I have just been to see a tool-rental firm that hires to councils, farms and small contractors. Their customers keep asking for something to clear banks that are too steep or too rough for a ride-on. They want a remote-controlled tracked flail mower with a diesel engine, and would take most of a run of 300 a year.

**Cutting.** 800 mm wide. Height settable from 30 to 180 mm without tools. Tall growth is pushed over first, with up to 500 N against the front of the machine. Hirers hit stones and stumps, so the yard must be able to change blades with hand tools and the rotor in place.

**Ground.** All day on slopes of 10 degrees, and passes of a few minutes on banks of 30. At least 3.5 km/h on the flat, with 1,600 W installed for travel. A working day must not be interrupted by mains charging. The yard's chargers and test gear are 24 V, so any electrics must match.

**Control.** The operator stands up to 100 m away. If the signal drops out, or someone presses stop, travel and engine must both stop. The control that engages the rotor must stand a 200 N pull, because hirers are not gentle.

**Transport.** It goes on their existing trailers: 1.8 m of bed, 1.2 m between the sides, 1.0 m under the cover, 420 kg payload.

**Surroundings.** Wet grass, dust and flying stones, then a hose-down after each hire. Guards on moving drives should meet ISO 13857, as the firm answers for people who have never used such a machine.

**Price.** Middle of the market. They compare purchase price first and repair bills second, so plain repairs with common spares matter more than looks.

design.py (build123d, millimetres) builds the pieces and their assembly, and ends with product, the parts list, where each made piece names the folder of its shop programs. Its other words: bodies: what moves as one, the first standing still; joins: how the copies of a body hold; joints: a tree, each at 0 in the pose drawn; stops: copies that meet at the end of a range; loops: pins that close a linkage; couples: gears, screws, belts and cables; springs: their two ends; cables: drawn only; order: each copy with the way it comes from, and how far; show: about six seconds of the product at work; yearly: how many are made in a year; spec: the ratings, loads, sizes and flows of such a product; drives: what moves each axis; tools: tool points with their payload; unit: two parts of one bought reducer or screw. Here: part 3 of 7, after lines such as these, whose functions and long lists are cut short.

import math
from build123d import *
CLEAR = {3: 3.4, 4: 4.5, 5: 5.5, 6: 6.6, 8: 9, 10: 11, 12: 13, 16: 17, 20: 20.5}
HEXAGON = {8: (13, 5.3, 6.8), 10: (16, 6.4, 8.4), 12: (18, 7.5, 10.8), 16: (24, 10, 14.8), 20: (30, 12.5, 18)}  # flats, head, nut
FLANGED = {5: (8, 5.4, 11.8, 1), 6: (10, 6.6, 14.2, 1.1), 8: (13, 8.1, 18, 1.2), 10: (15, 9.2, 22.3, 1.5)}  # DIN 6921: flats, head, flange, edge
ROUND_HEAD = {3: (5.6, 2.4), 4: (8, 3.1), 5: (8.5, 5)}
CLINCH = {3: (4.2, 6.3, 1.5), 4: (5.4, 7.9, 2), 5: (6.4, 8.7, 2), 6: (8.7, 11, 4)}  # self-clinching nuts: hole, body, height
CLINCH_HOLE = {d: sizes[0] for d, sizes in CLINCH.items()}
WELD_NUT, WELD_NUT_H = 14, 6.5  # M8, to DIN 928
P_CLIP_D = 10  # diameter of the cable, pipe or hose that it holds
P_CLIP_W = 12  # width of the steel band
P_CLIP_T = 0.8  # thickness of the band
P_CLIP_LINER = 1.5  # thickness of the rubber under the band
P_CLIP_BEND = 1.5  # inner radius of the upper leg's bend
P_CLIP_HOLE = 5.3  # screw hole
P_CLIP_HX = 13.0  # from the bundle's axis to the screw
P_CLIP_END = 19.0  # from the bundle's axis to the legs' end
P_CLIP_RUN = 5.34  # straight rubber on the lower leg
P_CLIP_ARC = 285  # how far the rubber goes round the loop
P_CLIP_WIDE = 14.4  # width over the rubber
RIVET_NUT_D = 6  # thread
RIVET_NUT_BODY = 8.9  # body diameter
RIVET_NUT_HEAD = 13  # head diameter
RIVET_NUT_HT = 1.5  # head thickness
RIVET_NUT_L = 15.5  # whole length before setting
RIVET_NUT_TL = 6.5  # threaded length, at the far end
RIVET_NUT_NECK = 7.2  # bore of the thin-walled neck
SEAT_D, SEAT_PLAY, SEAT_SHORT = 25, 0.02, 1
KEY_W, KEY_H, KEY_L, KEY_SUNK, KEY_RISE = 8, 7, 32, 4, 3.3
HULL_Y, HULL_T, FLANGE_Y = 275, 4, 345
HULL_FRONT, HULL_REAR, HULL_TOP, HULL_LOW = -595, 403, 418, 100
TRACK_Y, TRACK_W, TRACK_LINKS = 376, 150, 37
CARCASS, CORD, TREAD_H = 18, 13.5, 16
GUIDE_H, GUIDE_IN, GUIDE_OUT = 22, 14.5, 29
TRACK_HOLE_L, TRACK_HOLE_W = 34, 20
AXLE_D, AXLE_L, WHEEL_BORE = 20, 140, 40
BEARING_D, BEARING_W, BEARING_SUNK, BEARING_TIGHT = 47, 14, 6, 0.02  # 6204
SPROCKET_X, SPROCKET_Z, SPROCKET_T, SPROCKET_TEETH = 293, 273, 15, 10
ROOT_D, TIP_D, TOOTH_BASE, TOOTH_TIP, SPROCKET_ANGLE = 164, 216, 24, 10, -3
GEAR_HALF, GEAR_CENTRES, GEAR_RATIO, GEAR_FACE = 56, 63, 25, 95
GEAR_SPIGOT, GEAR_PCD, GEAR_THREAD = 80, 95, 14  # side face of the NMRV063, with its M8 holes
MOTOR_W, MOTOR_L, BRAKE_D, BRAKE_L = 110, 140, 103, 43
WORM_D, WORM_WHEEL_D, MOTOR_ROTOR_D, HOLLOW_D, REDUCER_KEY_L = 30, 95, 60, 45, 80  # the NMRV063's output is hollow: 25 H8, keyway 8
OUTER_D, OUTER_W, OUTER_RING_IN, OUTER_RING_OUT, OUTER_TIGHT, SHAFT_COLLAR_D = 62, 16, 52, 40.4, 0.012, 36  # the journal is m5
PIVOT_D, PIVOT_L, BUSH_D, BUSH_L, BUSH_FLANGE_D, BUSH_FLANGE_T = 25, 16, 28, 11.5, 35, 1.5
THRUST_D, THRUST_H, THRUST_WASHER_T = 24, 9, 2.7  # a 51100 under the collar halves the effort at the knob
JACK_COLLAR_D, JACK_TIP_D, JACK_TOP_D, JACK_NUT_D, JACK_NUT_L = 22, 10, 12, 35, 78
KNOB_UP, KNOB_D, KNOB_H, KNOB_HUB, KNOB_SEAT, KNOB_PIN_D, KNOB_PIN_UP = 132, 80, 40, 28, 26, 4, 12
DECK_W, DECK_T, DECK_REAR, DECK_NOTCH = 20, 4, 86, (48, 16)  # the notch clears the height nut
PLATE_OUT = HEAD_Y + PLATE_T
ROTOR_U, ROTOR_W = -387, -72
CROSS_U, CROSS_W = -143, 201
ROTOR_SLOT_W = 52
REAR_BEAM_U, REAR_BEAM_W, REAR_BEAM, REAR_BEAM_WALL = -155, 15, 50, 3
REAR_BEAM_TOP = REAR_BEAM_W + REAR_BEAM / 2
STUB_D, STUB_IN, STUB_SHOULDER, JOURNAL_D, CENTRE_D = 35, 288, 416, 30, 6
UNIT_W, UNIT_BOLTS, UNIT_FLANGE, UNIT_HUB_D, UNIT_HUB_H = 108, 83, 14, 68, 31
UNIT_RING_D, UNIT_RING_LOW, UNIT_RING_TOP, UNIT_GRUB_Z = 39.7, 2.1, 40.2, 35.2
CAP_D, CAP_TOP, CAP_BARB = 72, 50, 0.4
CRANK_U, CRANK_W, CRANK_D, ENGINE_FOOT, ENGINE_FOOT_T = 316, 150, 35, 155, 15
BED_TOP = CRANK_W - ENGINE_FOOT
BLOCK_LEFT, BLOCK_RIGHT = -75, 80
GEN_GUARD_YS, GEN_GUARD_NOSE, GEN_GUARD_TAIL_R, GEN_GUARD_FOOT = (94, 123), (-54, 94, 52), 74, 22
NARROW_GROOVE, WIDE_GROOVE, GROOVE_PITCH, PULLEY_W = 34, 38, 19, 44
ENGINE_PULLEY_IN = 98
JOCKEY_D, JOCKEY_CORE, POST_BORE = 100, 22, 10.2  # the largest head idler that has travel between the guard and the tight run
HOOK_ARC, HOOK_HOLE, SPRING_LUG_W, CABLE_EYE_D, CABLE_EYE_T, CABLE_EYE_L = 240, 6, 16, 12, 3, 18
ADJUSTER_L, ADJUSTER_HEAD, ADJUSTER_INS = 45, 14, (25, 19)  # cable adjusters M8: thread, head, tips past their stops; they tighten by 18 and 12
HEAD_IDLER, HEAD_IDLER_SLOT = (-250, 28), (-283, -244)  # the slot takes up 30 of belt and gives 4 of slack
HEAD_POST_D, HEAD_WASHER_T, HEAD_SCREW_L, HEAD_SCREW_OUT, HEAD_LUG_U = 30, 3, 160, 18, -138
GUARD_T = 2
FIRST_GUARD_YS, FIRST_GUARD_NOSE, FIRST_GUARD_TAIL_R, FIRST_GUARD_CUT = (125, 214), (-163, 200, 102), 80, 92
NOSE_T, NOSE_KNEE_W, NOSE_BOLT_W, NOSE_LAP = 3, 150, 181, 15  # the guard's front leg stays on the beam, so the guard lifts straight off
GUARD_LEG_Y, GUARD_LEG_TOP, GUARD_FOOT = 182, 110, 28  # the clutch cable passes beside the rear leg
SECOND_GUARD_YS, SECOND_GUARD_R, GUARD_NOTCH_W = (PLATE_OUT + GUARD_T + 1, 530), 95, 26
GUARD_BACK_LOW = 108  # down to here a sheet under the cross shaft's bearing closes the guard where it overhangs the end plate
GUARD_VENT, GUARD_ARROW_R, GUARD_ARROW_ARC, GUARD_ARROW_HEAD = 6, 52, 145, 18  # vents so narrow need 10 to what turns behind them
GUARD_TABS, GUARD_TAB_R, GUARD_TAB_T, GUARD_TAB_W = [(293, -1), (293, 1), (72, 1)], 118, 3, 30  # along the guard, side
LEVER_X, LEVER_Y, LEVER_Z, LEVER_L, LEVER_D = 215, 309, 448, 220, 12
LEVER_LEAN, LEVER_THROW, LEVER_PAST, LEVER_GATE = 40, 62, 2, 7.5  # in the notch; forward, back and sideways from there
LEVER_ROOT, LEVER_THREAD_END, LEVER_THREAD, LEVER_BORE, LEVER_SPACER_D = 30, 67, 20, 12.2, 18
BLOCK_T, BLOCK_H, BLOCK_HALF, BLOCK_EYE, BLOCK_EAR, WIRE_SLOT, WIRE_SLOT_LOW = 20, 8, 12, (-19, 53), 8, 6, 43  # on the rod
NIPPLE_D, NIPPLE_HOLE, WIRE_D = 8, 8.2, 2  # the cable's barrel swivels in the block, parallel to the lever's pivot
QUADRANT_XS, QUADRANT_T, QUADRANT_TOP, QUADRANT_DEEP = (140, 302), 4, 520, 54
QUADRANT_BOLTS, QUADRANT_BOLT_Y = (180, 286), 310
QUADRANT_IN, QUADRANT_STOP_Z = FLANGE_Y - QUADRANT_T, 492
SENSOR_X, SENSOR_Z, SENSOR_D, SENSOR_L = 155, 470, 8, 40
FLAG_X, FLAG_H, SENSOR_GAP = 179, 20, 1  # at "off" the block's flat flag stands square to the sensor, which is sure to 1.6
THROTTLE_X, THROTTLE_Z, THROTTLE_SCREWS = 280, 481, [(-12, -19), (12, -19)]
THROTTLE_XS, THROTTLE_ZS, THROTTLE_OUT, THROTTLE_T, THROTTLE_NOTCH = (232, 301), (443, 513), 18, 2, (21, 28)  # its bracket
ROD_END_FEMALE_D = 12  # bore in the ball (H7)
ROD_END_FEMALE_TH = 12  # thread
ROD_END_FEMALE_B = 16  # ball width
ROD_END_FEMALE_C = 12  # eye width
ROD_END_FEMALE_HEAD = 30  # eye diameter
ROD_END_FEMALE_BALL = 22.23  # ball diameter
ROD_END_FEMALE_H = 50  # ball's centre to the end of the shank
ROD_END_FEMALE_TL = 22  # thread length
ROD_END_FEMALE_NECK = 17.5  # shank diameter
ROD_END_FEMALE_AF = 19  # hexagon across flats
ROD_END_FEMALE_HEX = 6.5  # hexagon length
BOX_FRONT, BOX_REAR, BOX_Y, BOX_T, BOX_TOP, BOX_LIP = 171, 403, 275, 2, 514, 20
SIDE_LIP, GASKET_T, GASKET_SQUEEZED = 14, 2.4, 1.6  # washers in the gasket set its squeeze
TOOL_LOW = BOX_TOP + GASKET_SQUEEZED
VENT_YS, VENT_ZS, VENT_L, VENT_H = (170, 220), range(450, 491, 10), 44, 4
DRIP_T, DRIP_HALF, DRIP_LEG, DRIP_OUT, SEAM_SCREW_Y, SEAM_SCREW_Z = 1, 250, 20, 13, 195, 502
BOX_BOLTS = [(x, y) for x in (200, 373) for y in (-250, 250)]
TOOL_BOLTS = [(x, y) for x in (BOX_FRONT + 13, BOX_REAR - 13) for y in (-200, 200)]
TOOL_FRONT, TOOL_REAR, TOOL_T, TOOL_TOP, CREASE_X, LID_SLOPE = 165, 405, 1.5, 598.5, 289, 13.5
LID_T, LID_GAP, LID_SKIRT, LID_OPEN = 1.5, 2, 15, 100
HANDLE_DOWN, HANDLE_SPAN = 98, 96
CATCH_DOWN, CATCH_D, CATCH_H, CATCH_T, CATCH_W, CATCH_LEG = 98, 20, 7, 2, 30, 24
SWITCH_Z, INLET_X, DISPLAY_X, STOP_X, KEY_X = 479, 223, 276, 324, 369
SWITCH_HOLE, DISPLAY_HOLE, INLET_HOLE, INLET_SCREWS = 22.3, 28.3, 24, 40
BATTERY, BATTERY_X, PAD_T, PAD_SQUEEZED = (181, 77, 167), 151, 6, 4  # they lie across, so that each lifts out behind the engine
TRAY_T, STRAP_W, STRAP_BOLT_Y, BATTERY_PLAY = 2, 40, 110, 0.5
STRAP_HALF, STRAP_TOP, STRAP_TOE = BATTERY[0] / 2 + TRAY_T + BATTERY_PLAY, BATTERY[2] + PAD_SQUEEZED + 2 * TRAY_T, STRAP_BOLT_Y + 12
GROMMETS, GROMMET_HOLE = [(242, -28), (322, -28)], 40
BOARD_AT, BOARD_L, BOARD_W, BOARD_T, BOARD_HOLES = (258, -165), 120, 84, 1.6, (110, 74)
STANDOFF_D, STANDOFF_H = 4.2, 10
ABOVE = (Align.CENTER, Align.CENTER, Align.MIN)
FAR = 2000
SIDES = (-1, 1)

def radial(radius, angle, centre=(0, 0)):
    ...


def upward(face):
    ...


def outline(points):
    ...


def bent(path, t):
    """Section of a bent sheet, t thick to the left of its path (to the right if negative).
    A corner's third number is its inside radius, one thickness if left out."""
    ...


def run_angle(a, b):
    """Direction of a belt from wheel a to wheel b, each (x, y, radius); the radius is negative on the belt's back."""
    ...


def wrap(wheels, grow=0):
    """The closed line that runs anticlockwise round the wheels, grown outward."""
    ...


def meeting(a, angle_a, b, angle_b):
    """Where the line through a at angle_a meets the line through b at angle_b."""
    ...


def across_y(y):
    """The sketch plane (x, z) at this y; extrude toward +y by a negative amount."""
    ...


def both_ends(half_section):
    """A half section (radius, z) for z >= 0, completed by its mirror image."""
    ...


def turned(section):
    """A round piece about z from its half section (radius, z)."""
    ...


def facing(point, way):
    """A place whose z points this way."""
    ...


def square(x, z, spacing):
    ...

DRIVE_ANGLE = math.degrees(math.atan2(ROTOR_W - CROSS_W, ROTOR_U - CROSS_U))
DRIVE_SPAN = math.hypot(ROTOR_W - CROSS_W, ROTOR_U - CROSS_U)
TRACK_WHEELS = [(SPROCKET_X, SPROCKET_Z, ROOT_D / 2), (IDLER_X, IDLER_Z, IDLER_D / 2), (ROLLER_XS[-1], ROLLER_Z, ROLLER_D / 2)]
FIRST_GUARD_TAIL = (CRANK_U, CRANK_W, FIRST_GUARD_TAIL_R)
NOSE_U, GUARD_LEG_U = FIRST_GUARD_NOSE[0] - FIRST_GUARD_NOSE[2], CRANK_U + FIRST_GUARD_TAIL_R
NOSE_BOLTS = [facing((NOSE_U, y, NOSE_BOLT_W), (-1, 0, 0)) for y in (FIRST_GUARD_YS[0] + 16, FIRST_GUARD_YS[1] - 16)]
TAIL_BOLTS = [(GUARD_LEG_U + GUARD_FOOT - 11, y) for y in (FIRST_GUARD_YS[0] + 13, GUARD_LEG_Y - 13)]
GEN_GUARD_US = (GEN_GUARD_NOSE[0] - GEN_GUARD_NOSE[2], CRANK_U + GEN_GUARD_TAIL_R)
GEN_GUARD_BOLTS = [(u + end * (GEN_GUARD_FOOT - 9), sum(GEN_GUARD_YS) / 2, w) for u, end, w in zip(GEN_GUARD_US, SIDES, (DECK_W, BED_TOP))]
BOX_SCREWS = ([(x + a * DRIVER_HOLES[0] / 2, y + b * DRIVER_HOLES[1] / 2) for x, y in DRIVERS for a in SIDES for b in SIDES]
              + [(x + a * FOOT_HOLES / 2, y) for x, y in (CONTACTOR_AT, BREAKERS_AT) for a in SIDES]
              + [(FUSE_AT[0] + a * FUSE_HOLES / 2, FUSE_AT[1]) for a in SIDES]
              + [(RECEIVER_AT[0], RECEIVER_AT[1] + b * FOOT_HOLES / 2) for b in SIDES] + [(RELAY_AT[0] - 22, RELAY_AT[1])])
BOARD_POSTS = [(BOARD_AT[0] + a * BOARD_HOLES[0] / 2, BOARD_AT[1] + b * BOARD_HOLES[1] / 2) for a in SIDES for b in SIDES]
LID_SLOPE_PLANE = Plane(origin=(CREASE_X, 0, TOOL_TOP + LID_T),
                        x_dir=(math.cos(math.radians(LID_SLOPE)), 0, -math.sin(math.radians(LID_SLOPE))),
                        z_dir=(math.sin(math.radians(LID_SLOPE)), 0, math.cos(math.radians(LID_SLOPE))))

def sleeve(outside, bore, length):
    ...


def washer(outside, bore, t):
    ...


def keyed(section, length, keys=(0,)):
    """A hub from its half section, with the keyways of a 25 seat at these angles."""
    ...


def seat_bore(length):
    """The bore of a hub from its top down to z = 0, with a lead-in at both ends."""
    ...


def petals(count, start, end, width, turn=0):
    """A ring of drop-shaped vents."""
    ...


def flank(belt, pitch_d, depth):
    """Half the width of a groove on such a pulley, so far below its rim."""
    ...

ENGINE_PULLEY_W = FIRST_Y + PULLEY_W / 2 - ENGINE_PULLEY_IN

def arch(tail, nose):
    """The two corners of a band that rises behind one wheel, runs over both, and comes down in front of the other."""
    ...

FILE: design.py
def make_engine_guard_band():
    foot = BED_TOP + GUARD_T
    with BuildPart() as band:
        with BuildSketch(across_y(FIRST_GUARD_YS[0])):
            add(bent([(GUARD_LEG_U + GUARD_FOOT, foot), (GUARD_LEG_U, foot), *arch(FIRST_GUARD_TAIL, FIRST_GUARD_NOSE),
                      (NOSE_U, NOSE_BOLT_W - NOSE_LAP)], GUARD_T))
        extrude(amount=FIRST_GUARD_YS[0] - FIRST_GUARD_YS[1])
        with Locations((CRANK_U, GUARD_LEG_Y, GUARD_LEG_TOP)):
            Box(FAR, FAR, FAR, align=(Align.MIN, Align.MIN, Align.MAX), mode=Mode.SUBTRACT)
        with Locations(*[(u, y, foot) for u, y in TAIL_BOLTS], *NOSE_BOLTS):
            Hole(CLEAR[6] / 2, GUARD_T)
    return band.part


def make_guard_nose():
    heel, foot, inside = REAR_BEAM_U - 12, REAR_BEAM_TOP + NOSE_T, NOSE_U + GUARD_T + NOSE_T
    with BuildPart() as nose:
        with BuildSketch(across_y(FIRST_GUARD_YS[0])):
            add(bent([(heel + GUARD_FOOT, foot), (heel, foot), (inside, NOSE_KNEE_W, 40), (inside, NOSE_BOLT_W + NOSE_LAP)], NOSE_T))
        extrude(amount=FIRST_GUARD_YS[0] - FIRST_GUARD_YS[1])
        with Locations(*NOSE_BOLTS):
            Hole(CLINCH_HOLE[6] / 2, GUARD_T + NOSE_T)
    return nose.part


def make_generator_guard():
    (front, rear), front_low, rear_low = GEN_GUARD_US, DECK_W + GUARD_T, BED_TOP + GUARD_T
    with BuildPart() as guard:
        with BuildSketch(across_y(GEN_GUARD_YS[0])):
            add(bent([(rear + GEN_GUARD_FOOT, rear_low), (rear, rear_low), *arch((CRANK_U, CRANK_W, GEN_GUARD_TAIL_R), GEN_GUARD_NOSE),
                      (front, front_low), (front - GEN_GUARD_FOOT, front_low)], GUARD_T))
        extrude(amount=GEN_GUARD_YS[0] - GEN_GUARD_YS[1])
        with Locations(*[(u, y, w + GUARD_T) for u, y, w in GEN_GUARD_BOLTS]):
            Hole(CLEAR[6] / 2, GUARD_T)
    return guard.part


def make_engine_guard_face():
    slope = run_angle(FIRST_GUARD_TAIL, FIRST_GUARD_NOSE) - 180
    with BuildPart() as face:
        with BuildSketch(Plane.XZ):
            add(upward(Face(wrap([FIRST_GUARD_TAIL, FIRST_GUARD_NOSE]))))
            with Locations((FIRST_GUARD_NOSE[0] + 95, CROSS_W)):
                Rectangle(FAR, FAR, align=(Align.MAX, Align.CENTER), mode=Mode.SUBTRACT)
            with Locations((CROSS_U, CROSS_W)):
                Circle(FIRST_GUARD_CUT, mode=Mode.SUBTRACT)
            with Locations((CRANK_U, CRANK_W)):
                with PolarLocations(0, 12):
                    SlotArc(Edge.make_three_point_arc((26, 0), (44, 3), (56, 18)), GUARD_VENT, mode=Mode.SUBTRACT)
            with Locations(Location((CRANK_U, CRANK_W, 0), (0, 0, slope - 3))):
                for side in SIDES:
                    with Locations(*[(-104 - 24 * k, side * (32 + k / 2)) for k in range(11)]):
                        SlotOverall(60, GUARD_VENT, rotation=side * 45, mode=Mode.SUBTRACT)
        extrude(amount=-GUARD_T)
    return face.part


def make_rotor_guard_band():
    r, cross = SECOND_GUARD_R, (CROSS_U, CROSS_W)
    beside = radial(r - GUARD_T / 2, DRIVE_ANGLE + 90, cross)
    screw = math.dist(beside, meeting(beside, DRIVE_ANGLE, HEAD_IDLER, 0))
    with BuildPart() as band:
        with BuildSketch(Plane.XZ):
            with Locations((DRIVE_SPAN / 2, 0)):
                SlotCenterToCenter(DRIVE_SPAN, 2 * r)
                SlotCenterToCenter(DRIVE_SPAN, 2 * (r - GUARD_T), mode=Mode.SUBTRACT)
            with Locations((DRIVE_SPAN / 2, r)):  # the rolled strip's ends meet here
                Rectangle(1, 4 * GUARD_T, mode=Mode.SUBTRACT)
        extrude(amount=SECOND_GUARD_YS[0] - SECOND_GUARD_YS[1])
        with BuildSketch(Plane.XY.offset(r)):  # the idler's screw passes here
            with Locations((screw, 0)):
                RectangleRounded(GUARD_NOTCH_W, 2 * (HEAD_SCREW_OUT + 6), 4)
        extrude(amount=-GUARD_T, mode=Mode.SUBTRACT)
    return band.part


def turn_arrow():
    """A curved vent and a flat arrow's head before it, which show the way that the belts run."""
    r, half = GUARD_ARROW_R, GUARD_ARROW_HEAD / 2
    with BuildSketch() as arrow:
        SlotArc(Edge.make_three_point_arc(*[radial(r, k * GUARD_ARROW_ARC / 2) for k in range(3)]), GUARD_VENT)
        add(outline([(r - half, -GUARD_VENT, 0.5), (r - 1, -2 * GUARD_VENT, 0.5), (r + half, -GUARD_VENT, 0.5)]))
    return arrow.sketch


def make_rotor_guard_face():
    with BuildPart() as face:
        with BuildSketch(Plane.XZ):
            with Locations((DRIVE_SPAN / 2, 0)):
                SlotCenterToCenter(DRIVE_SPAN, 2 * SECOND_GUARD_R)
                with PolarLocations(0, 2, 20):
                    add(turn_arrow(), mode=Mode.SUBTRACT)
            with Locations((0, 0), (DRIVE_SPAN, 0)):
                add(petals(12, 30, 62, GUARD_VENT), mode=Mode.SUBTRACT)
        extrude(amount=-GUARD_T)
    return face.part


def make_guard_back():
    with BuildPart() as back:
        with BuildSketch(Plane.XZ):
            add(upward(Face(wrap([(CROSS_U, CROSS_W, SECOND_GUARD_R), (ROTOR_U, ROTOR_W, SECOND_GUARD_R)]))))
            with Locations((0, GUARD_BACK_LOW)):
                Rectangle(FAR, FAR, align=(Align.CENTER, Align.MAX), mode=Mode.SUBTRACT)
            with Locations((CROSS_U, CROSS_W)):
                Circle(ROTOR_SLOT_W / 2, mode=Mode.SUBTRACT)
            with Locations(*square(CROSS_U, CROSS_W, UNIT_BOLTS)):
                Circle(CLEAR[10] / 2, mode=Mode.SUBTRACT)
        extrude(amount=-GUARD_T)
    return back.part


def make_guard_tab():
    heel, top = SECOND_GUARD_R - GUARD_TAB_R, SECOND_GUARD_YS[0] - PLATE_OUT + 28
    with BuildPart() as tab:
        with BuildSketch():
            add(bent([(heel, top), (heel, 0), (GUARD_TAB_W / 2, 0)], GUARD_TAB_T))
        extrude(amount=GUARD_TAB_W / 2, both=True)
        fillet(tab.edges().filter_by(Axis.Y).group_by(Axis.X)[-1], GUARD_TAB_W / 2 - 2)
        Cylinder(CLEAR[8] / 2, 4 * GUARD_TAB_T, rotation=(90, 0, 0), mode=Mode.SUBTRACT)
    return tab.part


# ---------------------------------------------------------------- clutch lever
def lever_face(lean, z, side):
    """x of the rod's front (-1) or rear (1) side at this height, with the lever leaning back so far."""
    return LEVER_X + (z - LEVER_Z) * math.tan(math.radians(lean)) + side * LEVER_D / 2 / math.cos(math.radians(lean))


def lever_gate():
    """The quadrant's slot, with the notch at its rear end; the rod meets its ends, its inner edge and the notch's front and outer edge."""
    front, rear = lever_face(LEVER_LEAN - LEVER_THROW, QUADRANT_TOP, -1), lever_face(LEVER_LEAN + LEVER_PAST, QUADRANT_TOP, 1)
    ledge = lever_face(LEVER_LEAN, QUADRANT_TOP - QUADRANT_T, -1)
    slope = math.tan(math.radians(LEVER_GATE)) / math.cos(math.radians(LEVER_LEAN))
    inner, outer = LEVER_Y - LEVER_D / 2, LEVER_Y + LEVER_D / 2 + 1
    notch = LEVER_Y + (QUADRANT_TOP - LEVER_Z) * slope + LEVER_D / 2 * math.hypot(1, slope)
    return outline([(front, inner, 2), (rear, inner, 2), (rear, notch, 2), (ledge, notch, 2), (ledge, outer, 1), (front, outer, 2)])


def make_lever_quadrant():
    with BuildPart() as quadrant:
        with BuildSketch(Plane.YZ.offset(QUADRANT_XS[0])):
            add(bent([(FLANGE_Y - QUADRANT_DEEP, HULL_TOP), (FLANGE_Y, HULL_TOP), (FLANGE_Y, QUADRANT_TOP),
                      (FLANGE_Y - QUADRANT_DEEP, QUADRANT_TOP)], QUADRANT_T))
        extrude(amount=QUADRANT_XS[1] - QUADRANT_XS[0])
        with BuildSketch(Plane.XY.offset(QUADRANT_TOP)):
            add(lever_gate())
        extrude(amount=-QUADRANT_T, mode=Mode.SUBTRACT)
        with Locations(*[(x, QUADRANT_BOLT_Y, HULL_TOP) for x in QUADRANT_BOLTS]):
            Hole(CLEAR[8] / 2, QUADRANT_T)
        with BuildSketch(across_y(FLANGE_Y)):
            with Locations((LEVER_X, LEVER_Z)):
                Circle(12.3 / 2)
        extrude(amount=QUADRANT_T, mode=Mode.SUBTRACT)
    return quadrant.part


def make_throttle_bracket():
    (low, top), face = THROTTLE_ZS, FLANGE_Y + THROTTLE_OUT
    with BuildPart() as bracket:
        with BuildSketch(Plane.YZ.offset(THROTTLE_XS[0])):
            add(bent([(FLANGE_Y, low), (face, low), (face, top), (FLANGE_Y, top)], THROTTLE_T))
        extrude(amount=THROTTLE_XS[1] - THROTTLE_XS[0])
        with BuildSketch(across_y(face)):
            with Locations((THROTTLE_XS[0], (low + top) / 2)):
                RectangleRounded(2 * THROTTLE_NOTCH[0], THROTTLE_NOTCH[1], 4)
            with Locations(*[(THROTTLE_X + x, THROTTLE_Z + z) for x, z in THROTTLE_SCREWS]):
                Circle(CLINCH_HOLE[5] / 2)
        extrude(amount=THROTTLE_T, mode=Mode.SUBTRACT)
    return bracket.part


def make_lever_spacer():
    return sleeve(LEVER_SPACER_D, LEVER_BORE, QUADRANT_IN - LEVER_Y - ROD_END_FEMALE_B / 2)


def flag_point(z):
    """(x, z) on the lever of the flag's face at this height, with the lever at "off"."""
    x, z = FLAG_X - LEVER_X, z - LEVER_Z
    return radial(math.hypot(x, z), math.degrees(math.atan2(z, x)) + LEVER_LEAN - LEVER_THROW)


def cable_block_blank():
    low, top, (x, z) = ROD_END_FEMALE_H, ROD_END_FEMALE_H + BLOCK_H, BLOCK_EYE
    head, toe = flag_point(SENSOR_Z + FLAG_H / 2), flag_point(SENSOR_Z - FLAG_H / 2)
    with BuildPart() as plate:
        with BuildSketch(Plane.XZ):
            add(outline([(BLOCK_HALF, low), (BLOCK_HALF, top), (1 - BLOCK_HALF, top), (-BLOCK_HALF - 2, z + BLOCK_EAR),
                         (x - BLOCK_EAR, z + BLOCK_EAR, BLOCK_EAR - 1), (x - BLOCK_EAR, z - BLOCK_EAR + 1, 4), head, (*toe, 1),
                         (-BLOCK_HALF - 6, toe[1], 2), (-BLOCK_HALF, head[1] - 6), (-BLOCK_HALF, low)]))
            with Locations(BLOCK_EYE):
                Circle(NIPPLE_HOLE / 2, mode=Mode.SUBTRACT)
        extrude(amount=BLOCK_T / 2, both=True)
    return plate.part


def make_cable_block():
    """Clamped on the rod end by the rod's nut; its forked ear takes the cable's barrel, and its foot is the sensor's flag."""
    with BuildPart() as plate:
        add(cable_block_blank())
        with Locations((0, 0, ROD_END_FEMALE_H + BLOCK_H)):
            Hole(LEVER_BORE / 2, BLOCK_H)
        with BuildSketch(Plane.XY.offset(WIRE_SLOT_LOW)):
            with Locations((-BLOCK_HALF, 0)):
                SlotOverall(2 * BLOCK_T, WIRE_SLOT, align=(Align.MAX, Align.CENTER))
        extrude(amount=BLOCK_T, mode=Mode.SUBTRACT)
    return plate.part


def make_lever_rod():
    with BuildPart() as rod:
        with Locations((0, 0, LEVER_ROOT)):
            Cylinder(LEVER_D / 2, LEVER_L - LEVER_ROOT, align=ABOVE)
    return rod.part


# ---------------------------------------------------------------- boxes and battery tray
def tray(front, rear, low, t, profile, wall_outline):
    """A folded tray: profile is the path of its floor with front and rear wall, wall_outline the side walls' shape above the bends."""
    with BuildPart() as box:
        with BuildSketch(Plane.XZ):
            add(bent(profile, t))
        extrude(amount=BOX_Y - 2 * t, both=True)
        with BuildSketch(Plane.XZ):  # above the bends the walls close up to the side walls
            add(bent(profile, t))
            with Locations((0, low + 3 * t)):
                Rectangle(FAR, FAR, align=(Align.CENTER, Align.MAX), mode=Mode.SUBTRACT)
        extrude(amount=BOX_Y - t - 0.5, both=True)
        with BuildSketch(Plane.YZ.offset(front + 2 * t)):
            add(bent([(-BOX_Y, low + 4 * t), (-BOX_Y, low), (BOX_Y, low), (BOX_Y, low + 4 * t)], t))
        extrude(amount=rear - front - 4 * t)
        with BuildSketch(across_y(BOX_Y), across_y(t - BOX_Y)):
            add(outline([(front, low + 3 * t), (rear, low + 3 * t)] + wall_outline))
        extrude(amount=t)
    return box.part


def make_control_box():
    profile = [(BOX_FRONT + BOX_LIP, BOX_TOP), (BOX_FRONT, BOX_TOP), (BOX_FRONT, HULL_TOP), (BOX_REAR, HULL_TOP), (BOX_REAR, BOX_TOP),
               (BOX_REAR - BOX_LIP, BOX_TOP)]
    with BuildPart() as box:
        add(tray(BOX_FRONT, BOX_REAR, HULL_TOP, BOX_T, profile, [(BOX_REAR, BOX_TOP), (BOX_FRONT, BOX_TOP)]))
        with BuildSketch(Plane.XY.offset(HULL_TOP)):
            for centres, d in ((BOX_BOLTS, CLEAR[6]), (BOX_SCREWS, CLINCH_HOLE[4]), (BOARD_POSTS, STANDOFF_D), (GROMMETS, GROMMET_HOLE)):
                with Locations(*centres):
                    Circle(d / 2)
        extrude(amount=BOX_T, mode=Mode.SUBTRACT)
        with Locations(*[(x, y, BOX_TOP) for x, y in TOOL_BOLTS]):
            Hole(CLINCH_HOLE[5] / 2, BOX_T)
        with BuildSketch(across_y(-BOX_Y)):
            with Locations((INLET_X, SWITCH_Z)):  # for an XLR socket, which takes the plug of a 24 V charger and no mains lead
                Circle(INLET_HOLE / 2)
                with GridLocations(INLET_SCREWS, 0, 2, 1):
                    Circle(CLINCH_HOLE[3] / 2)
            for x, d in ((DISPLAY_X, DISPLAY_HOLE), (STOP_X, SWITCH_HOLE), (KEY_X, SWITCH_HOLE)):
                with Locations((x, SWITCH_Z)):
                    Circle(d / 2)
        extrude(amount=-BOX_T, mode=Mode.SUBTRACT)
        with BuildSketch(Plane.YZ.offset(BOX_FRONT)):
            with Locations(*[(side * y, z) for side in SIDES for y in VENT_YS for z in VENT_ZS]):
                SlotOverall(VENT_L, VENT_H)
            with Locations(*[(side * SEAM_SCREW_Y, SEAM_SCREW_Z) for side in SIDES]):
                Circle(CLINCH_HOLE[5] / 2)
        extrude(amount=BOX_T, mode=Mode.SUBTRACT)
    return box.part


def make_box_lip():
    """It gives the gasket a seat along a side wall"""
    with BuildPart() as lip:
        Box(BOX_REAR - BOX_FRONT - 2 * BOX_LIP - 0.4, SIDE_LIP, BOX_T, align=(Align.CENTER, Align.CENTER, Align.MAX))
    return lip.part


def make_drip_strip():
    """It leads the water that runs down the tool box away from the seam and the vents."""
    wall, top = BOX_FRONT - DRIP_T, TOOL_LOW - 1
    with BuildPart() as strip:
        with BuildSketch(Plane.XZ):
            add(bent([(BOX_FRONT, top - DRIP_LEG), (BOX_FRONT, top), (BOX_FRONT - DRIP_OUT, top)], DRIP_T))
        extrude(amount=DRIP_HALF, both=True)
        with BuildSketch(Plane.YZ.offset(wall)):
            with Locations(*[(side * SEAM_SCREW_Y, SEAM_SCREW_Z) for side in SIDES]):
                Circle(CLEAR[5] / 2)
        extrude(amount=DRIP_T, mode=Mode.SUBTRACT)
    return strip.part


def lid_drop(x):
    return (x - CREASE_X) * math.tan(math.radians(LID_SLOPE))


def make_tool_box():
    rear_top = TOOL_TOP - lid_drop(TOOL_REAR) - 0.1
    profile = [(TOOL_FRONT, TOOL_TOP), (TOOL_FRONT, TOOL_LOW), (TOOL_REAR, TOOL_LOW), (TOOL_REAR, rear_top)]
    with BuildPart() as box:
        add(tray(TOOL_FRONT, TOOL_REAR, TOOL_LOW, TOOL_T, profile,
                 [(TOOL_REAR, rear_top), (CREASE_X - 0.5, TOOL_TOP), (TOOL_FRONT, TOOL_TOP)]))
        with Locations(*[(x, y, TOOL_LOW) for x, y in TOOL_BOLTS]):
            Hole(CLEAR[5] / 2, TOOL_T)
    return box.part


def make_lid():
    out, bend, top = LID_GAP + LID_T, 2 * LID_T, TOOL_TOP + LID_T
    front, rear, half = TOOL_FRONT - out, TOOL_REAR + out, BOX_Y + out
    slope_l = (rear - CREASE_X) / math.cos(math.radians(LID_SLOPE))
    with BuildPart() as lid:
        with BuildSketch(Plane.XZ):
            add(bent([(rear, top - lid_drop(rear) - LID_SKIRT), (rear, top - lid_drop(rear)), (CREASE_X, top), (front, top),
                      (front, top - LID_SKIRT)], LID_T))
        extrude(amount=half - bend, both=True)
        skirts = bent([(half, -LID_SKIRT), (half, 0), (-half, 0), (-half, -LID_SKIRT)], LID_T)
        with BuildSketch(Plane((front + bend, 0, top), x_dir=(0, 1, 0), z_dir=(1, 0, 0))):
            add(skirts)
        extrude(amount=CREASE_X - front - bend - 2.5)
        with BuildSketch(Plane(LID_SLOPE_PLANE.from_local_coords((2.5, 0, 0)), x_dir=(0, 1, 0), z_dir=LID_SLOPE_PLANE.x_dir)):
            add(skirts)
        extrude(amount=slope_l - bend - 2.5)
        with Locations(LID_SLOPE_PLANE):
            with Locations((HANDLE_DOWN, -HANDLE_SPAN / 2), (HANDLE_DOWN, HANDLE_SPAN / 2)):
                Hole(CLEAR[4] / 2, LID_T)
    return lid.part


CATCH = LID_SLOPE_PLANE.location * Pos(CATCH_DOWN, 0, -LID_T - CATCH_H)


def make_catch_bracket():
    seat, wall = (CATCH.position.X, CATCH.position.Z), TOOL_REAR - TOOL_T
    corner = meeting(seat, -LID_SLOPE, (wall, 0), 90)
    with BuildPart() as bracket:
        with BuildSketch(Plane.XZ):
            add(bent([(wall, corner[1] - CATCH_LEG), corner, radial(-CATCH_W / 2, -LID_SLOPE, seat)], CATCH_T))
        extrude(amount=CATCH_W / 2, both=True)
        with Locations(CATCH):
            Hole(CLINCH_HOLE[4] / 2, CATCH_T)
    return bracket.part


def make_battery_tray():
    half = BATTERY[1] + TRAY_T + BATTERY_PLAY
    with BuildPart() as pan:
        with BuildSketch(Plane.XZ):
            add(bent([(-half, 25), (-half, 0), (half, 0), (half, 25)], TRAY_T))
        extrude(amount=BATTERY[0] / 2, both=True)
    return pan.part


def make_battery_strap():
    half, top, toe = STRAP_HALF, STRAP_TOP, STRAP_TOE
    with BuildPart() as strap:
        with BuildSketch(Plane.YZ):
            add(bent([(toe, TRAY_T), (half, TRAY_T), (half, top), (-half, top), (-half, TRAY_T), (-toe, TRAY_T)], TRAY_T))
        extrude(amount=STRAP_W / 2, both=True)
        with Locations((0, -STRAP_BOLT_Y), (0, STRAP_BOLT_Y)):
            Hole(CLEAR[6] / 2, TRAY_T)
    return strap.part


def make_control_board():
    with BuildPart() as board:
        with BuildSketch():
            Rectangle(BOARD_L, BOARD_W)
            with GridLocations(*BOARD_HOLES, 2, 2):
                Circle(3.2 / 2, mode=Mode.SUBTRACT)
        extrude(amount=BOARD_T)
    return board.part


# ---------------------------------------------------------------- bought fasteners
def head_chamfer(flats, high):
    """The cone that takes the corners off a hexagon, from the outside inward."""
    return [(flats / math.sqrt(3) + 0.1, high - 0.062 * flats), (flats / 2 - 0.1, high)]


def hexagon(flats, low, high):
    cone = head_chamfer(flats, high)
    with BuildPart() as head:
        with BuildSketch(Plane.XY.offset(low)):
            RegularPolygon(flats / 2, 6, major_radius=False)
        extrude(amount=high - low)
        add(turned([(0, low), (cone[0][0], low), *cone, (0, high)]), mode=Mode.INTERSECT)
    return head.part


def shank(d, length):
    return turned([(0, 0), (0, -length), (d / 2 - 0.6, -length), (d / 2, 0.6 - length), (d / 2, 0)])


def make_hex_bolt(d, length):
    with BuildPart() as bolt:
        add(hexagon(HEXAGON[d][0], 0, HEXAGON[d][1]))
        add(shank(d, length))
    return bolt.part


def make_hex_nut(d, locking=False):
    flats, _, height = HEXAGON[d]
    with BuildPart() as nut:
        add(hexagon(flats, 0, height))
        if locking:
            with Locations((0, 0, height)):
                Cone(0.47 * flats, 0.4 * flats, 0.3 * d, align=ABOVE)
        Hole(d / 2)
    return nut.part


def flanged_head(d, height):
    flats, _, flange, edge = FLANGED[d]
    with BuildPart() as head:
        add(turned([(0, 0), (flange / 2, 0), (flange / 2, edge), (flats / 2 - 0.2, 2 * edge), (0, 2 * edge)]))
        add(hexagon(flats, edge / 2, height))
    return head.part


def make_flange_bolt(d, length):
    with BuildPart() as bolt:
        add(flanged_head(d, FLANGED[d][1]))
        add(shank(d, length))
    return bolt.part


def make_flange_nut(d):
    with BuildPart() as nut:
        add(flanged_head(d, d))
        Hole(d / 2)
    return nut.part


def make_round_screw(d, length):
    head_d, head_h = ROUND_HEAD[d]
    with BuildPart() as screw:
        add(turned([(0, 0), (head_d / 2, 0), (head_d / 2, head_h, 0.15 * head_d if d < 5 else 0.5), (0, head_h)]))
        add(shank(d, length))
        with BuildSketch(Plane.XY.offset(head_h)):
            if d < 5:
                Rectangle(d, 0.25 * d)
                Rectangle(0.25 * d, d)
            else:
                RegularPolygon(2, 6, major_radius=False)
        extrude(amount=-0.55 * head_h, mode=Mode.SUBTRACT)
    return screw.part


def make_grub_screw(d, length):
    with BuildPart() as screw:
        add(shank(d, length))
        with BuildSketch():
            RegularPolygon(d / 4, 6, major_radius=False)
        extrude(amount=-0.38 * d, mode=Mode.SUBTRACT)
    return screw.part


def make_seam_screw():
    with BuildPart() as screw:
        add(turned([(0, 0), (8, 0), (8, 12, 1.5), (0, 12)]))
        add(shank(5, 8))
        with PolarLocations(8.2, 16):
            Cylinder(0.8, 12, align=ABOVE, mode=Mode.SUBTRACT)
    return screw.part


def make_key(length):
    with BuildPart() as key:
        with BuildSketch():
            SlotOverall(length, KEY_W)
        extrude(amount=KEY_H)
    return key.part


def make_circlip(groove_d, t):
    outer = groove_d / 2
    with BuildPart() as clip:
        with BuildSketch():
            Circle(outer)
            with Locations((0, -0.9)):
                Circle(outer - 3.5, mode=Mode.SUBTRACT)
            with Locations((-6.2, 3.6 - outer - 0.7), (6.2, 3.6 - outer - 0.7)):
                Circle(2.6)
                Circle(1.25, mode=Mode.SUBTRACT)
            Circle(outer, mode=Mode.INTERSECT)
            Rectangle(7.3, 2 * outer, align=(Align.CENTER, Align.MAX), mode=Mode.SUBTRACT)
        extrude(amount=t)
    return clip.part


def make_pivot_bush():
    low = BUSH_FLANGE_T - BUSH_L
    return turned([(PIVOT_D / 2, BUSH_FLANGE_T, 1.35), (BUSH_FLANGE_D / 2, BUSH_FLANGE_T), (BUSH_FLANGE_D / 2, 0), (BUSH_D / 2, 0),
                   (BUSH_D / 2, low + 0.6), (BUSH_D / 2 - 0.2, low), (PIVOT_D / 2, low)])


def make_disc_spring(outside, bore, t, height):
    return turned([(outside / 2, 0), (outside / 2, t), (bore / 2, height), (bore / 2, height - t)])


def make_spring_pin():
    with BuildPart() as pin:
        with BuildSketch():
            Circle(KNOB_PIN_D / 2)
            Circle(KNOB_PIN_D / 2 - 0.8, mode=Mode.SUBTRACT)
            Rectangle(0.6, KNOB_PIN_D, align=(Align.CENTER, Align.MAX), mode=Mode.SUBTRACT)
        extrude(amount=-KNOB_HUB)
    return pin.part


def make_standoff():
    return washer(STANDOFF_D, 3, STANDOFF_H)


def make_clinch_nut(d):
    neck, body, height = CLINCH[d][0] / 2, CLINCH[d][1] / 2, CLINCH[d][2]
    return turned([(d / 2, -0.9), (neck, -0.9), (neck, 0), (body, 0), (body, height), (d / 2, height)])


def make_weld_nut():
    with BuildPart() as nut:
        Box(WELD_NUT, WELD_NUT, WELD_NUT_H, align=ABOVE)
        Hole(8 / 2)
    return nut.part


def make_thin_nut(d):
    with BuildPart() as nut:
        add(hexagon(HEXAGON[d][0], 0, d / 2))
        Hole(d / 2)
    return nut.part


def make_carriage_bolt(length):
    with BuildPart() as bolt:
        add(turned([(0, 0), (12, 0), (12, 1), (6, 5, 10), (0, 5)]))
        Box(10, 10, 6, align=(Align.CENTER, Align.CENTER, Align.MAX))
        add(shank(10, length))
    return bolt.part


def make_cable_adjuster():
    """Its tip at z = 0; the cable's sheath stops in its head."""
    with BuildPart() as adjuster:
        Cylinder(8 / 2, ADJUSTER_L, align=ABOVE)
        add(hexagon(10, ADJUSTER_L, ADJUSTER_L + ADJUSTER_HEAD))
        with Locations((0, 0, ADJUSTER_L + ADJUSTER_HEAD)):
            CounterBoreHole(1.5, 2.7, ADJUSTER_HEAD - 4)
    return adjuster.part


def make_cable_eye():
    """Swaged on the cable, which leaves along +z."""
    return unit([drum(0, 0, CABLE_EYE_D, -CABLE_EYE_T / 2, CABLE_EYE_T / 2), rod((0, 0, 4), (0, 0, CABLE_EYE_L), 5, 1)],
                [drum(0, 0, HOOK_HOLE, -CABLE_EYE_T, CABLE_EYE_T)])


def make_cable_nipple():
    """The wire passes along x, and the screw in the end at +z clamps it."""
    half = BLOCK_T / 2
    return unit([rod((0, 0, -half), (0, 0, half + 1), NIPPLE_D), rod((0, 0, half), (0, 0, half + 3), 5), hexagon(8, half + 3, half + 6.5)],
                [rod((-NIPPLE_D, 0, 0), (NIPPLE_D, 0, 0), WIRE_D + 0.2)])

def make_rod_end_female_body():
    with BuildPart() as body:
        with Locations(Location((0, 0, 0), (90, 0, 0))):
            Cylinder(ROD_END_FEMALE_HEAD / 2, ROD_END_FEMALE_C)
        fillet(body.edges().filter_by(GeomType.CIRCLE), ROD_END_FEMALE_C * 0.15)
        with Locations((0, 0, -ROD_END_FEMALE_H)):
            Cylinder(ROD_END_FEMALE_NECK / 2, ROD_END_FEMALE_H - ROD_END_FEMALE_BALL / 4 - ROD_END_FEMALE_HEAD / 4,
                     align=(Align.CENTER, Align.CENTER, Align.MIN))
        with BuildSketch(Plane.XY.offset(-ROD_END_FEMALE_H)):
            RegularPolygon(ROD_END_FEMALE_AF / 2, 6, major_radius=False)
        extrude(amount=ROD_END_FEMALE_HEX)
        with Locations((0, 0, -ROD_END_FEMALE_H)):
            Cylinder(ROD_END_FEMALE_TH / 2, ROD_END_FEMALE_TL, align=(Align.CENTER, Align.CENTER, Align.MIN), mode=Mode.SUBTRACT)  # tapped
        with Locations(Location((0, ROD_END_FEMALE_C / 2, 0), (90, 0, 0)), Location((0, -ROD_END_FEMALE_C / 2, 0), (90, 0, 0))):
            Cylinder(ROD_END_FEMALE_BALL * 0.35 + ROD_END_FEMALE_HEAD * 0.15, ROD_END_FEMALE_C * 0.1, mode=Mode.SUBTRACT)  # the race lies a little below the eye's faces
        Sphere(ROD_END_FEMALE_BALL / 2 + 0.03, mode=Mode.SUBTRACT)
    return body.part


def make_rod_end_female_ball():
    with BuildPart() as ball:
        Sphere(ROD_END_FEMALE_BALL / 2)
        Box(ROD_END_FEMALE_BALL, ROD_END_FEMALE_B, ROD_END_FEMALE_BALL, mode=Mode.INTERSECT)
        with Locations(Location((0, 0, 0), (90, 0, 0))):
            Cylinder(ROD_END_FEMALE_D / 2, ROD_END_FEMALE_B, mode=Mode.SUBTRACT)
    return ball.part


def make_p_clip_band():
    r, b = P_CLIP_D / 2 + P_CLIP_LINER + P_CLIP_T / 2, P_CLIP_BEND + P_CLIP_T / 2  # to the middle of the band: the loop, the upper leg's bend
    zl, zu = r + P_CLIP_T / 2, 1.5 * P_CLIP_T + 0.2
    fall = math.asin((zl - zu - b) / (r + b))
    xb = (r + b) * math.cos(fall)
    deg = math.degrees(fall)
    with BuildPart() as band:
        with BuildLine(Plane.XZ) as path:
            Line((P_CLIP_END, P_CLIP_T / 2), (0, P_CLIP_T / 2))
            CenterArc((0, zl), r, -90, -270 - deg)
            CenterArc((xb, zu + b), b, 180 - deg, 90 + deg)
            Line((xb, zu), (P_CLIP_END, zu))
        with BuildSketch(Plane(origin=(P_CLIP_END, 0, P_CLIP_T / 2), x_dir=(0, 1, 0), z_dir=(-1, 0, 0))):
            Rectangle(P_CLIP_W, P_CLIP_T)
        sweep(path=path.line)
        with Locations((P_CLIP_HX, 0)):
            Cylinder(P_CLIP_HOLE / 2, 10, mode=Mode.SUBTRACT)
        fillet(band.edges().filter_by(Axis.Z).group_by(Axis.X)[-1], 0.4 * P_CLIP_W)  # the legs' rounded ends
    return band.part


def make_p_clip_liner():
    r = P_CLIP_D / 2 + P_CLIP_LINER  # the band's inside
    zl = r + P_CLIP_T
    with BuildPart() as liner:
        with BuildSketch(Plane.YZ) as channel:  # a channel that grips the band's edges
            with Locations((0, (P_CLIP_T + P_CLIP_LINER - 0.8) / 2)):
                Rectangle(P_CLIP_WIDE, P_CLIP_T + P_CLIP_LINER + 0.8)
            with Locations((0, P_CLIP_T / 2)):
                Rectangle(P_CLIP_W + 0.1, P_CLIP_T + 0.1, mode=Mode.SUBTRACT)
            with Locations((0, -0.5)):
                Rectangle(P_CLIP_W - 4, 1.2, mode=Mode.SUBTRACT)
        extrude(amount=P_CLIP_RUN)
        revolve(channel.sketch, axis=Axis((0, 0, zl), (0, 1, 0)), revolution_arc=P_CLIP_ARC)
        split(bisect_by=Plane.XY)  # the screw presses the lips flat on the face below
    return liner.part


def make_rivet_nut_nut():
    with BuildPart() as nut:
        Cylinder(RIVET_NUT_HEAD / 2, RIVET_NUT_HT, align=(Align.CENTER, Align.CENTER, Align.MIN))
        Cylinder(RIVET_NUT_BODY / 2, RIVET_NUT_L - RIVET_NUT_HT, align=(Align.CENTER, Align.CENTER, Align.MAX))
        chamfer(nut.faces().sort_by(Axis.Z)[0].edges(), 0.4)
        with Locations((0, 0, (RIVET_NUT_HT - RIVET_NUT_L) / 2 - 0.3)):
            with PolarLocations(RIVET_NUT_BODY / 2, 24):  # straight knurl
                Box(0.3, 0.06 * RIVET_NUT_BODY, RIVET_NUT_L - RIVET_NUT_HT - 0.6, mode=Mode.SUBTRACT)
        Cylinder(RIVET_NUT_D / 2, 3 * RIVET_NUT_L, mode=Mode.SUBTRACT)
        with Locations((0, 0, RIVET_NUT_HT - RIVET_NUT_L + RIVET_NUT_TL)):  # the neck that folds
            Cylinder(RIVET_NUT_NECK / 2, RIVET_NUT_L, align=(Align.CENTER, Align.CENTER, Align.MIN), mode=Mode.SUBTRACT)
    return nut.part


def make_panel_nut(d):
    with BuildPart() as nut:
        add(hexagon(d + 4, 0, 2.5))
        Hole(d / 2)
    return nut.part


# ---------------------------------------------------------------- bought bearings, belts and tracks
def make_inner_ring():
    return washer(28.6, AXLE_D, BEARING_W)


def make_outer_ring():
    return washer(BEARING_D, 29.4, BEARING_W)


def make_thrust_washer():
    return washer(THRUST_D - 2, JACK_TIP_D, THRUST_WASHER_T)


def make_thrust_race():
    """The housing washer with the balls, in the band that keeps the grease in."""
    bore, rim, top = JACK_TIP_D / 2 + 0.5, THRUST_D / 2, THRUST_H - THRUST_WASHER_T
    return turned([(bore, 0), (rim, 0, 0.5), (rim, THRUST_H - 0.5), (rim - 0.8, THRUST_H - 0.5), (rim - 0.8, top), (bore, top)])


def make_shaft_ring():
    bore, half = JOURNAL_D / 2, OUTER_W / 2
    return turned(both_ends([(bore, half, 1), (OUTER_RING_OUT / 2, half)]))


def make_carrier_ring():
    """With its two seals, which lie below the faces."""
    lip, ring, half = OUTER_RING_OUT / 2 + 0.2, OUTER_RING_IN / 2, OUTER_W / 2
    return turned(both_ends([(lip, half - 0.6), (ring, half - 0.6), (ring, half), (OUTER_D / 2, half, 1)]))


def make_bearing_housing():
    hub, neck = UNIT_HUB_D / 2, UNIT_HUB_H - 7
    with BuildPart() as housing:
        with BuildSketch():
            RectangleRounded(UNIT_W, UNIT_W, (UNIT_W - UNIT_BOLTS) / 2)
        extrude(amount=UNIT_FLANGE)
        fillet(housing.edges().group_by(Axis.Z)[-1], 1)
        add(turned([(0, 0), (40, 0), (40, UNIT_FLANGE), (38, neck), (hub - CAP_BARB, neck), (hub - CAP_BARB, neck + 2.5),
                    (hub, neck + 2.5), (hub, UNIT_HUB_H), (0, UNIT_HUB_H)]))
        with PolarLocations(0, 4, 45):  # a rib toward each bolt
            add(slab([(36, UNIT_FLANGE), (47, UNIT_FLANGE), (36, neck - 1)], -3, 3))
        with Locations(facing((0, 30, UNIT_FLANGE + 5), (0, 1, 0))):  # grease nipple
            Cylinder(3.5, 15, align=ABOVE)
            Cylinder(2.2, 21, align=ABOVE)
        Hole(UNIT_RING_D / 2 + 0.05)
        Cylinder(30, 8.5, align=ABOVE, mode=Mode.SUBTRACT)
        with Locations(*square(0, 0, UNIT_BOLTS)):
            Hole(6)
    return housing.part


GRUB_ANGLES = (30, 150)


def make_bearing_ring():
    with BuildPart() as ring:
        with Locations((0, 0, UNIT_RING_LOW)):
            add(sleeve(UNIT_RING_D, JOURNAL_D, UNIT_RING_TOP - UNIT_RING_LOW))
        with Locations(*[facing((0, 0, UNIT_GRUB_Z), (*radial(1, angle), 0)) for angle in GRUB_ANGLES]):
            Cylinder(6 / 2, UNIT_RING_D, align=ABOVE, mode=Mode.SUBTRACT)
    return ring.part


def make_bearing_cap():
    low, bore = UNIT_HUB_H - 7, UNIT_HUB_D / 2
    return turned([(bore, low + 2.5), (bore - CAP_BARB, low + 2.5), (bore - CAP_BARB, low + 1.5), (bore, low), (CAP_D / 2, low),
                   (CAP_D / 2, CAP_TOP, 5), (24, CAP_TOP), (23, CAP_TOP + 1.5), (0, CAP_TOP + 1.5), (0, CAP_TOP - 2),
                   (bore, CAP_TOP - 2, 3)])


def make_jockey_core():
    return turned([(5.1, 0), (JOCKEY_CORE / 2, 0), (JOCKEY_CORE / 2, PULLEY_W), (5.1, PULLEY_W)])


def make_jockey_wheel(d):
    web = 4 if d == JOCKEY_D else PULLEY_W / 2 - 2
    half = [(JOCKEY_CORE / 2 + 0.1, 4), (21, 4), (22, 1), (25, 1), (26, web), (d / 2 - 4, web), (d / 2 - 3, 1), (d / 2, 1, 1)]
    return turned(half + [(r, PULLEY_W - z, *edge) for r, z, *edge in half[::-1]])


def make_v_belt(wheels, belt):
    """Its section as it lies in its larger pulley."""
    _, height, _, over, _ = belt
    wide, narrow = (flank(belt, 2 * max(wheel[2] for wheel in wheels), depth) for depth in (0, height))
    leave = run_angle(wheels[-1], wheels[0])
    start = radial(wheels[0][2], leave - 90, wheels[0])
    with BuildPart() as loop:
        with BuildSketch(Plane(origin=(*start, 0), x_dir=(*radial(1, leave - 90), 0), z_dir=(*radial(1, leave), 0))):
            add(outline([(over, -wide), (over, wide), (over - height, narrow), (over - height, -narrow)]))
        sweep(path=wrap(wheels))
    return loop.part


def track_links():
    """A place at each link of the track, on its inner face: x along the track, y inward."""
    cord = wrap(TRACK_WHEELS, CORD)
    pitch = cord.length / TRACK_LINKS
    arrive = run_angle(TRACK_WHEELS[-1], TRACK_WHEELS[0]) - 90
    first = math.radians(SPROCKET_ANGLE + 360 / SPROCKET_TEETH - arrive) * (ROOT_D / 2 + CORD) + pitch / 2
    shares = [((first + k * pitch) / cord.length) % 1 for k in range(TRACK_LINKS)]
    holes = [((first + (k - 0.5) * pitch) / cord.length) % 1 for k in range(TRACK_LINKS)]
    def place(share):
        return Plane(cord.position_at(share), x_dir=cord.tangent_at(share), z_dir=(0, 0, 1)).location * Pos(0, CORD)
    return [place(s) for s in shares], [place(s) for s in holes]


def make_track():
    links, holes = track_links()
    with BuildPart() as carcass:
        with BuildSketch():
            add(upward(Face(wrap(TRACK_WHEELS, CARCASS))))
            add(upward(Face(wrap(TRACK_WHEELS))), mode=Mode.SUBTRACT)
        extrude(amount=TRACK_W / 2, both=True)
    with BuildPart() as link:  # two tread blocks and two guide lugs
        with BuildSketch(Plane.XZ.offset(CARCASS - 4)):
            add(outline([(-26, 12), (8, 12), (8, 30), (22, 42), (22, TRACK_W / 2 - 1), (-22, TRACK_W / 2 - 1), (-22, 48), (-26, 44)]))
        with BuildSketch(Plane.XZ.offset(CARCASS + TREAD_H)):
            add(outline([(-22, 15), (3, 15), (3, 32), (15, 45), (15, TRACK_W / 2 - 4), (-15, TRACK_W / 2 - 4), (-15, 48), (-22, 41)]))
        loft(ruled=True)
        with BuildSketch(Plane.XY.offset(GUIDE_IN)):
            add(outline([(-13, -2), (13, -2), (6, GUIDE_H), (-6, GUIDE_H)]))
        extrude(amount=GUIDE_OUT - GUIDE_IN)
        mirror(about=Plane.XY)
    with BuildPart() as track:
        add(carcass.part)
        with Locations(*links):
            add(link.part)
        with Locations(*[place * Pos(0, -CARCASS / 2) for place in holes]):
            Box(TRACK_HOLE_L, CARCASS + 8, TRACK_HOLE_W, mode=Mode.SUBTRACT)
        Box(FAR, TREAD_H, FAR, align=(Align.CENTER, Align.MAX, Align.CENTER), mode=Mode.SUBTRACT)  # the floor presses the tread's corners flat
    return track.part


# ---------------------------------------------------------------- plain bodies for bought units
def slab(points, y0, y1, edge=0):
    """An outline in (x, z) carried across the machine from y0 to y1, its rims rounded by edge."""
    with BuildPart() as body:
        with BuildSketch(across_y(y0)):
            add(outline(points))
        extrude(amount=y0 - y1)
        if edge:
            fillet(body.edges().filter_by(Plane.XZ), edge)
    return body.part


def block(xs, ys, zs, edge=0):
    with BuildPart() as body:
        with Locations((xs[0], ys[0], zs[0])):
            Box(xs[1] - xs[0], ys[1] - ys[0], zs[1] - zs[0], align=Align.MIN)
        if edge:
            fillet(body.edges(), edge)
    return body.part


def rod(a, b, d, edge=0):
    """A cylinder from a to b, its far end rounded by edge."""
    length = math.dist(a, b)
    return facing(a, Vector(b) - Vector(a)) * turned([(0, 0), (d / 2, 0), (d / 2, length, edge), (0, length)])


def drum(x, z, d, y0, y1, edge=0):
    return rod((x, y0, z), (x, y1, z), d, edge)


def pipe(points, d, bend):
    with BuildPart() as line:
        with BuildLine() as path:
            FilletPolyline(*points, radius=bend)
        with BuildSketch(Plane(points[0], z_dir=Vector(points[1]) - Vector(points[0]))):
            Circle(d / 2)
        sweep(path=path.line)
    return line.part


def unit(bodies, rooms=()):
    """One part of a bought unit: its bodies, less the rooms for what sits in them."""
    with BuildPart() as part:
        add(bodies)
        if rooms:
            add(rooms, mode=Mode.SUBTRACT)
    return part.part


# ---------------------------------------------------------------- bought gearmotor, about its output axis
MOTOR_BACK = -GEAR_FACE - MOTOR_L
GEAR_HOLES = [radial(GEAR_PCD / 2, 45 + 90 * k) for k in range(4)]


def on_worm(x0, x1, d, edge=0):
    return rod((x0, 0, GEAR_CENTRES), (x1, 0, GEAR_CENTRES), d, edge)


def motor_frame(x0, x1):
    with BuildPart() as frame:
        with BuildSketch(Plane.YZ.offset(x0)) as section:
            with Locations((0, GEAR_CENTRES)):
                Rectangle(MOTOR_W, MOTOR_W)
            chamfer(section.vertices(), 14)
        extrude(amount=x1 - x0)
    return frame.part


def make_reducer_case():
    return unit([slab([(-72, -72, 10), (72, -72, 10), (72, 102, 10), (-72, 102, 10)], -50, 50, 4), drum(0, 0, 112, -GEAR_HALF, GEAR_HALF),
                 drum(0, 0, GEAR_SPIGOT, -GEAR_HALF - 3, GEAR_HALF + 3), on_worm(-GEAR_FACE, 0, 70),
                 motor_frame(-GEAR_FACE, 10 - GEAR_FACE)],
                [drum(0, 0, WORM_WHEEL_D + 8, -20.2, 20.2), drum(0, 0, HOLLOW_D + 0.1, -FAR, FAR), on_worm(-50, 50, WORM_D + 10),
                 on_worm(-GEAR_FACE, 62, 20.1),
                 *[drum(x, z, 8, side * (GEAR_HALF - GEAR_THREAD), side * FAR) for x, z in GEAR_HOLES for side in SIDES]])


def make_output_shaft():
    """The worm wheel on its hollow shaft, from the inner end."""
    wheel, neck = WORM_WHEEL_D / 2, HOLLOW_D / 2
    half = [(neck, -GEAR_HALF), (neck, -20), (26, -20), (26, -13), (wheel, -13)]
    return keyed([(r, GEAR_HALF + z) for r, z in both_ends(half)] + seat_bore(2 * GEAR_HALF), 2 * GEAR_HALF)


def make_motor_stator():
    box = block((MOTOR_BACK + 20, MOTOR_BACK + 70), (-22, 22), (GEAR_CENTRES - MOTOR_W / 2 - 16, GEAR_CENTRES), 3)
    return unit([motor_frame(MOTOR_BACK, -GEAR_FACE), box],
                [on_worm(MOTOR_BACK + 19.8, -GEAR_FACE - 19.8, MOTOR_ROTOR_D + 2), on_worm(MOTOR_BACK, 0, 20.1)])


def make_motor_rotor():
    return unit([on_worm(MOTOR_BACK, 60, 20), on_worm(-28, 28, WORM_D), on_worm(MOTOR_BACK + 20, -GEAR_FACE - 20, MOTOR_ROTOR_D),
                 on_worm(MOTOR_BACK - 20, MOTOR_BACK, 14),
                 on_worm(MOTOR_BACK - 7.2, MOTOR_BACK - 0.2, 76)])


def make_motor_brake():
    x, top = MOTOR_BACK - BRAKE_L / 2, GEAR_CENTRES + BRAKE_D / 2
    release = [rod((x, 0, top - 4), (x, 0, top + 16), 8), rod((x, 0, top + 10), (x, 0, top + 26), 16, 6)]  # frees the brake for towing
    return unit([on_worm(MOTOR_BACK, MOTOR_BACK - BRAKE_L, BRAKE_D, 3), *release],
                [on_worm(MOTOR_BACK - 7.4, MOTOR_BACK, 78), on_worm(MOTOR_BACK - 22, MOTOR_BACK, 26)])


# ---------------------------------------------------------------- bought engine, about its crankshaft
CRANK_END = ENGINE_PULLEY_IN + ENGINE_PULLEY_W - SEAT_SHORT
HEAD_LOW, HEAD_TOP, HEAD_SIDE, PORT_Z = 235, 292, 55, 262
FUEL_VALVE, OIL_SWITCH = (-150, 20, 62), (-128, -34, 25)
COVER_BOLT_R, COVER_ANGLES, COVER_BOSS_Y = 114, range(-20, 221, 40), BLOCK_RIGHT + 5
OIL_NECKS = [((110, 45, -62), (152, 45, -22)), ((-110, -34, -84), (-178, -34, -36))]  # root and mouth of the rear and the front filler
ROCKER_BOLT, ROCKER_TOP, EARTH_STUD, BAFFLE_BOLT, TANK_STRAP_Y = (-46, 45, 312), 335, (-110, 66, -105), (-20, 60, 172), 20
PORT_X, PORT_FLANGE_T, PORT_BOLT_R, PORT_ANGLE = -22, 5, 33, 130
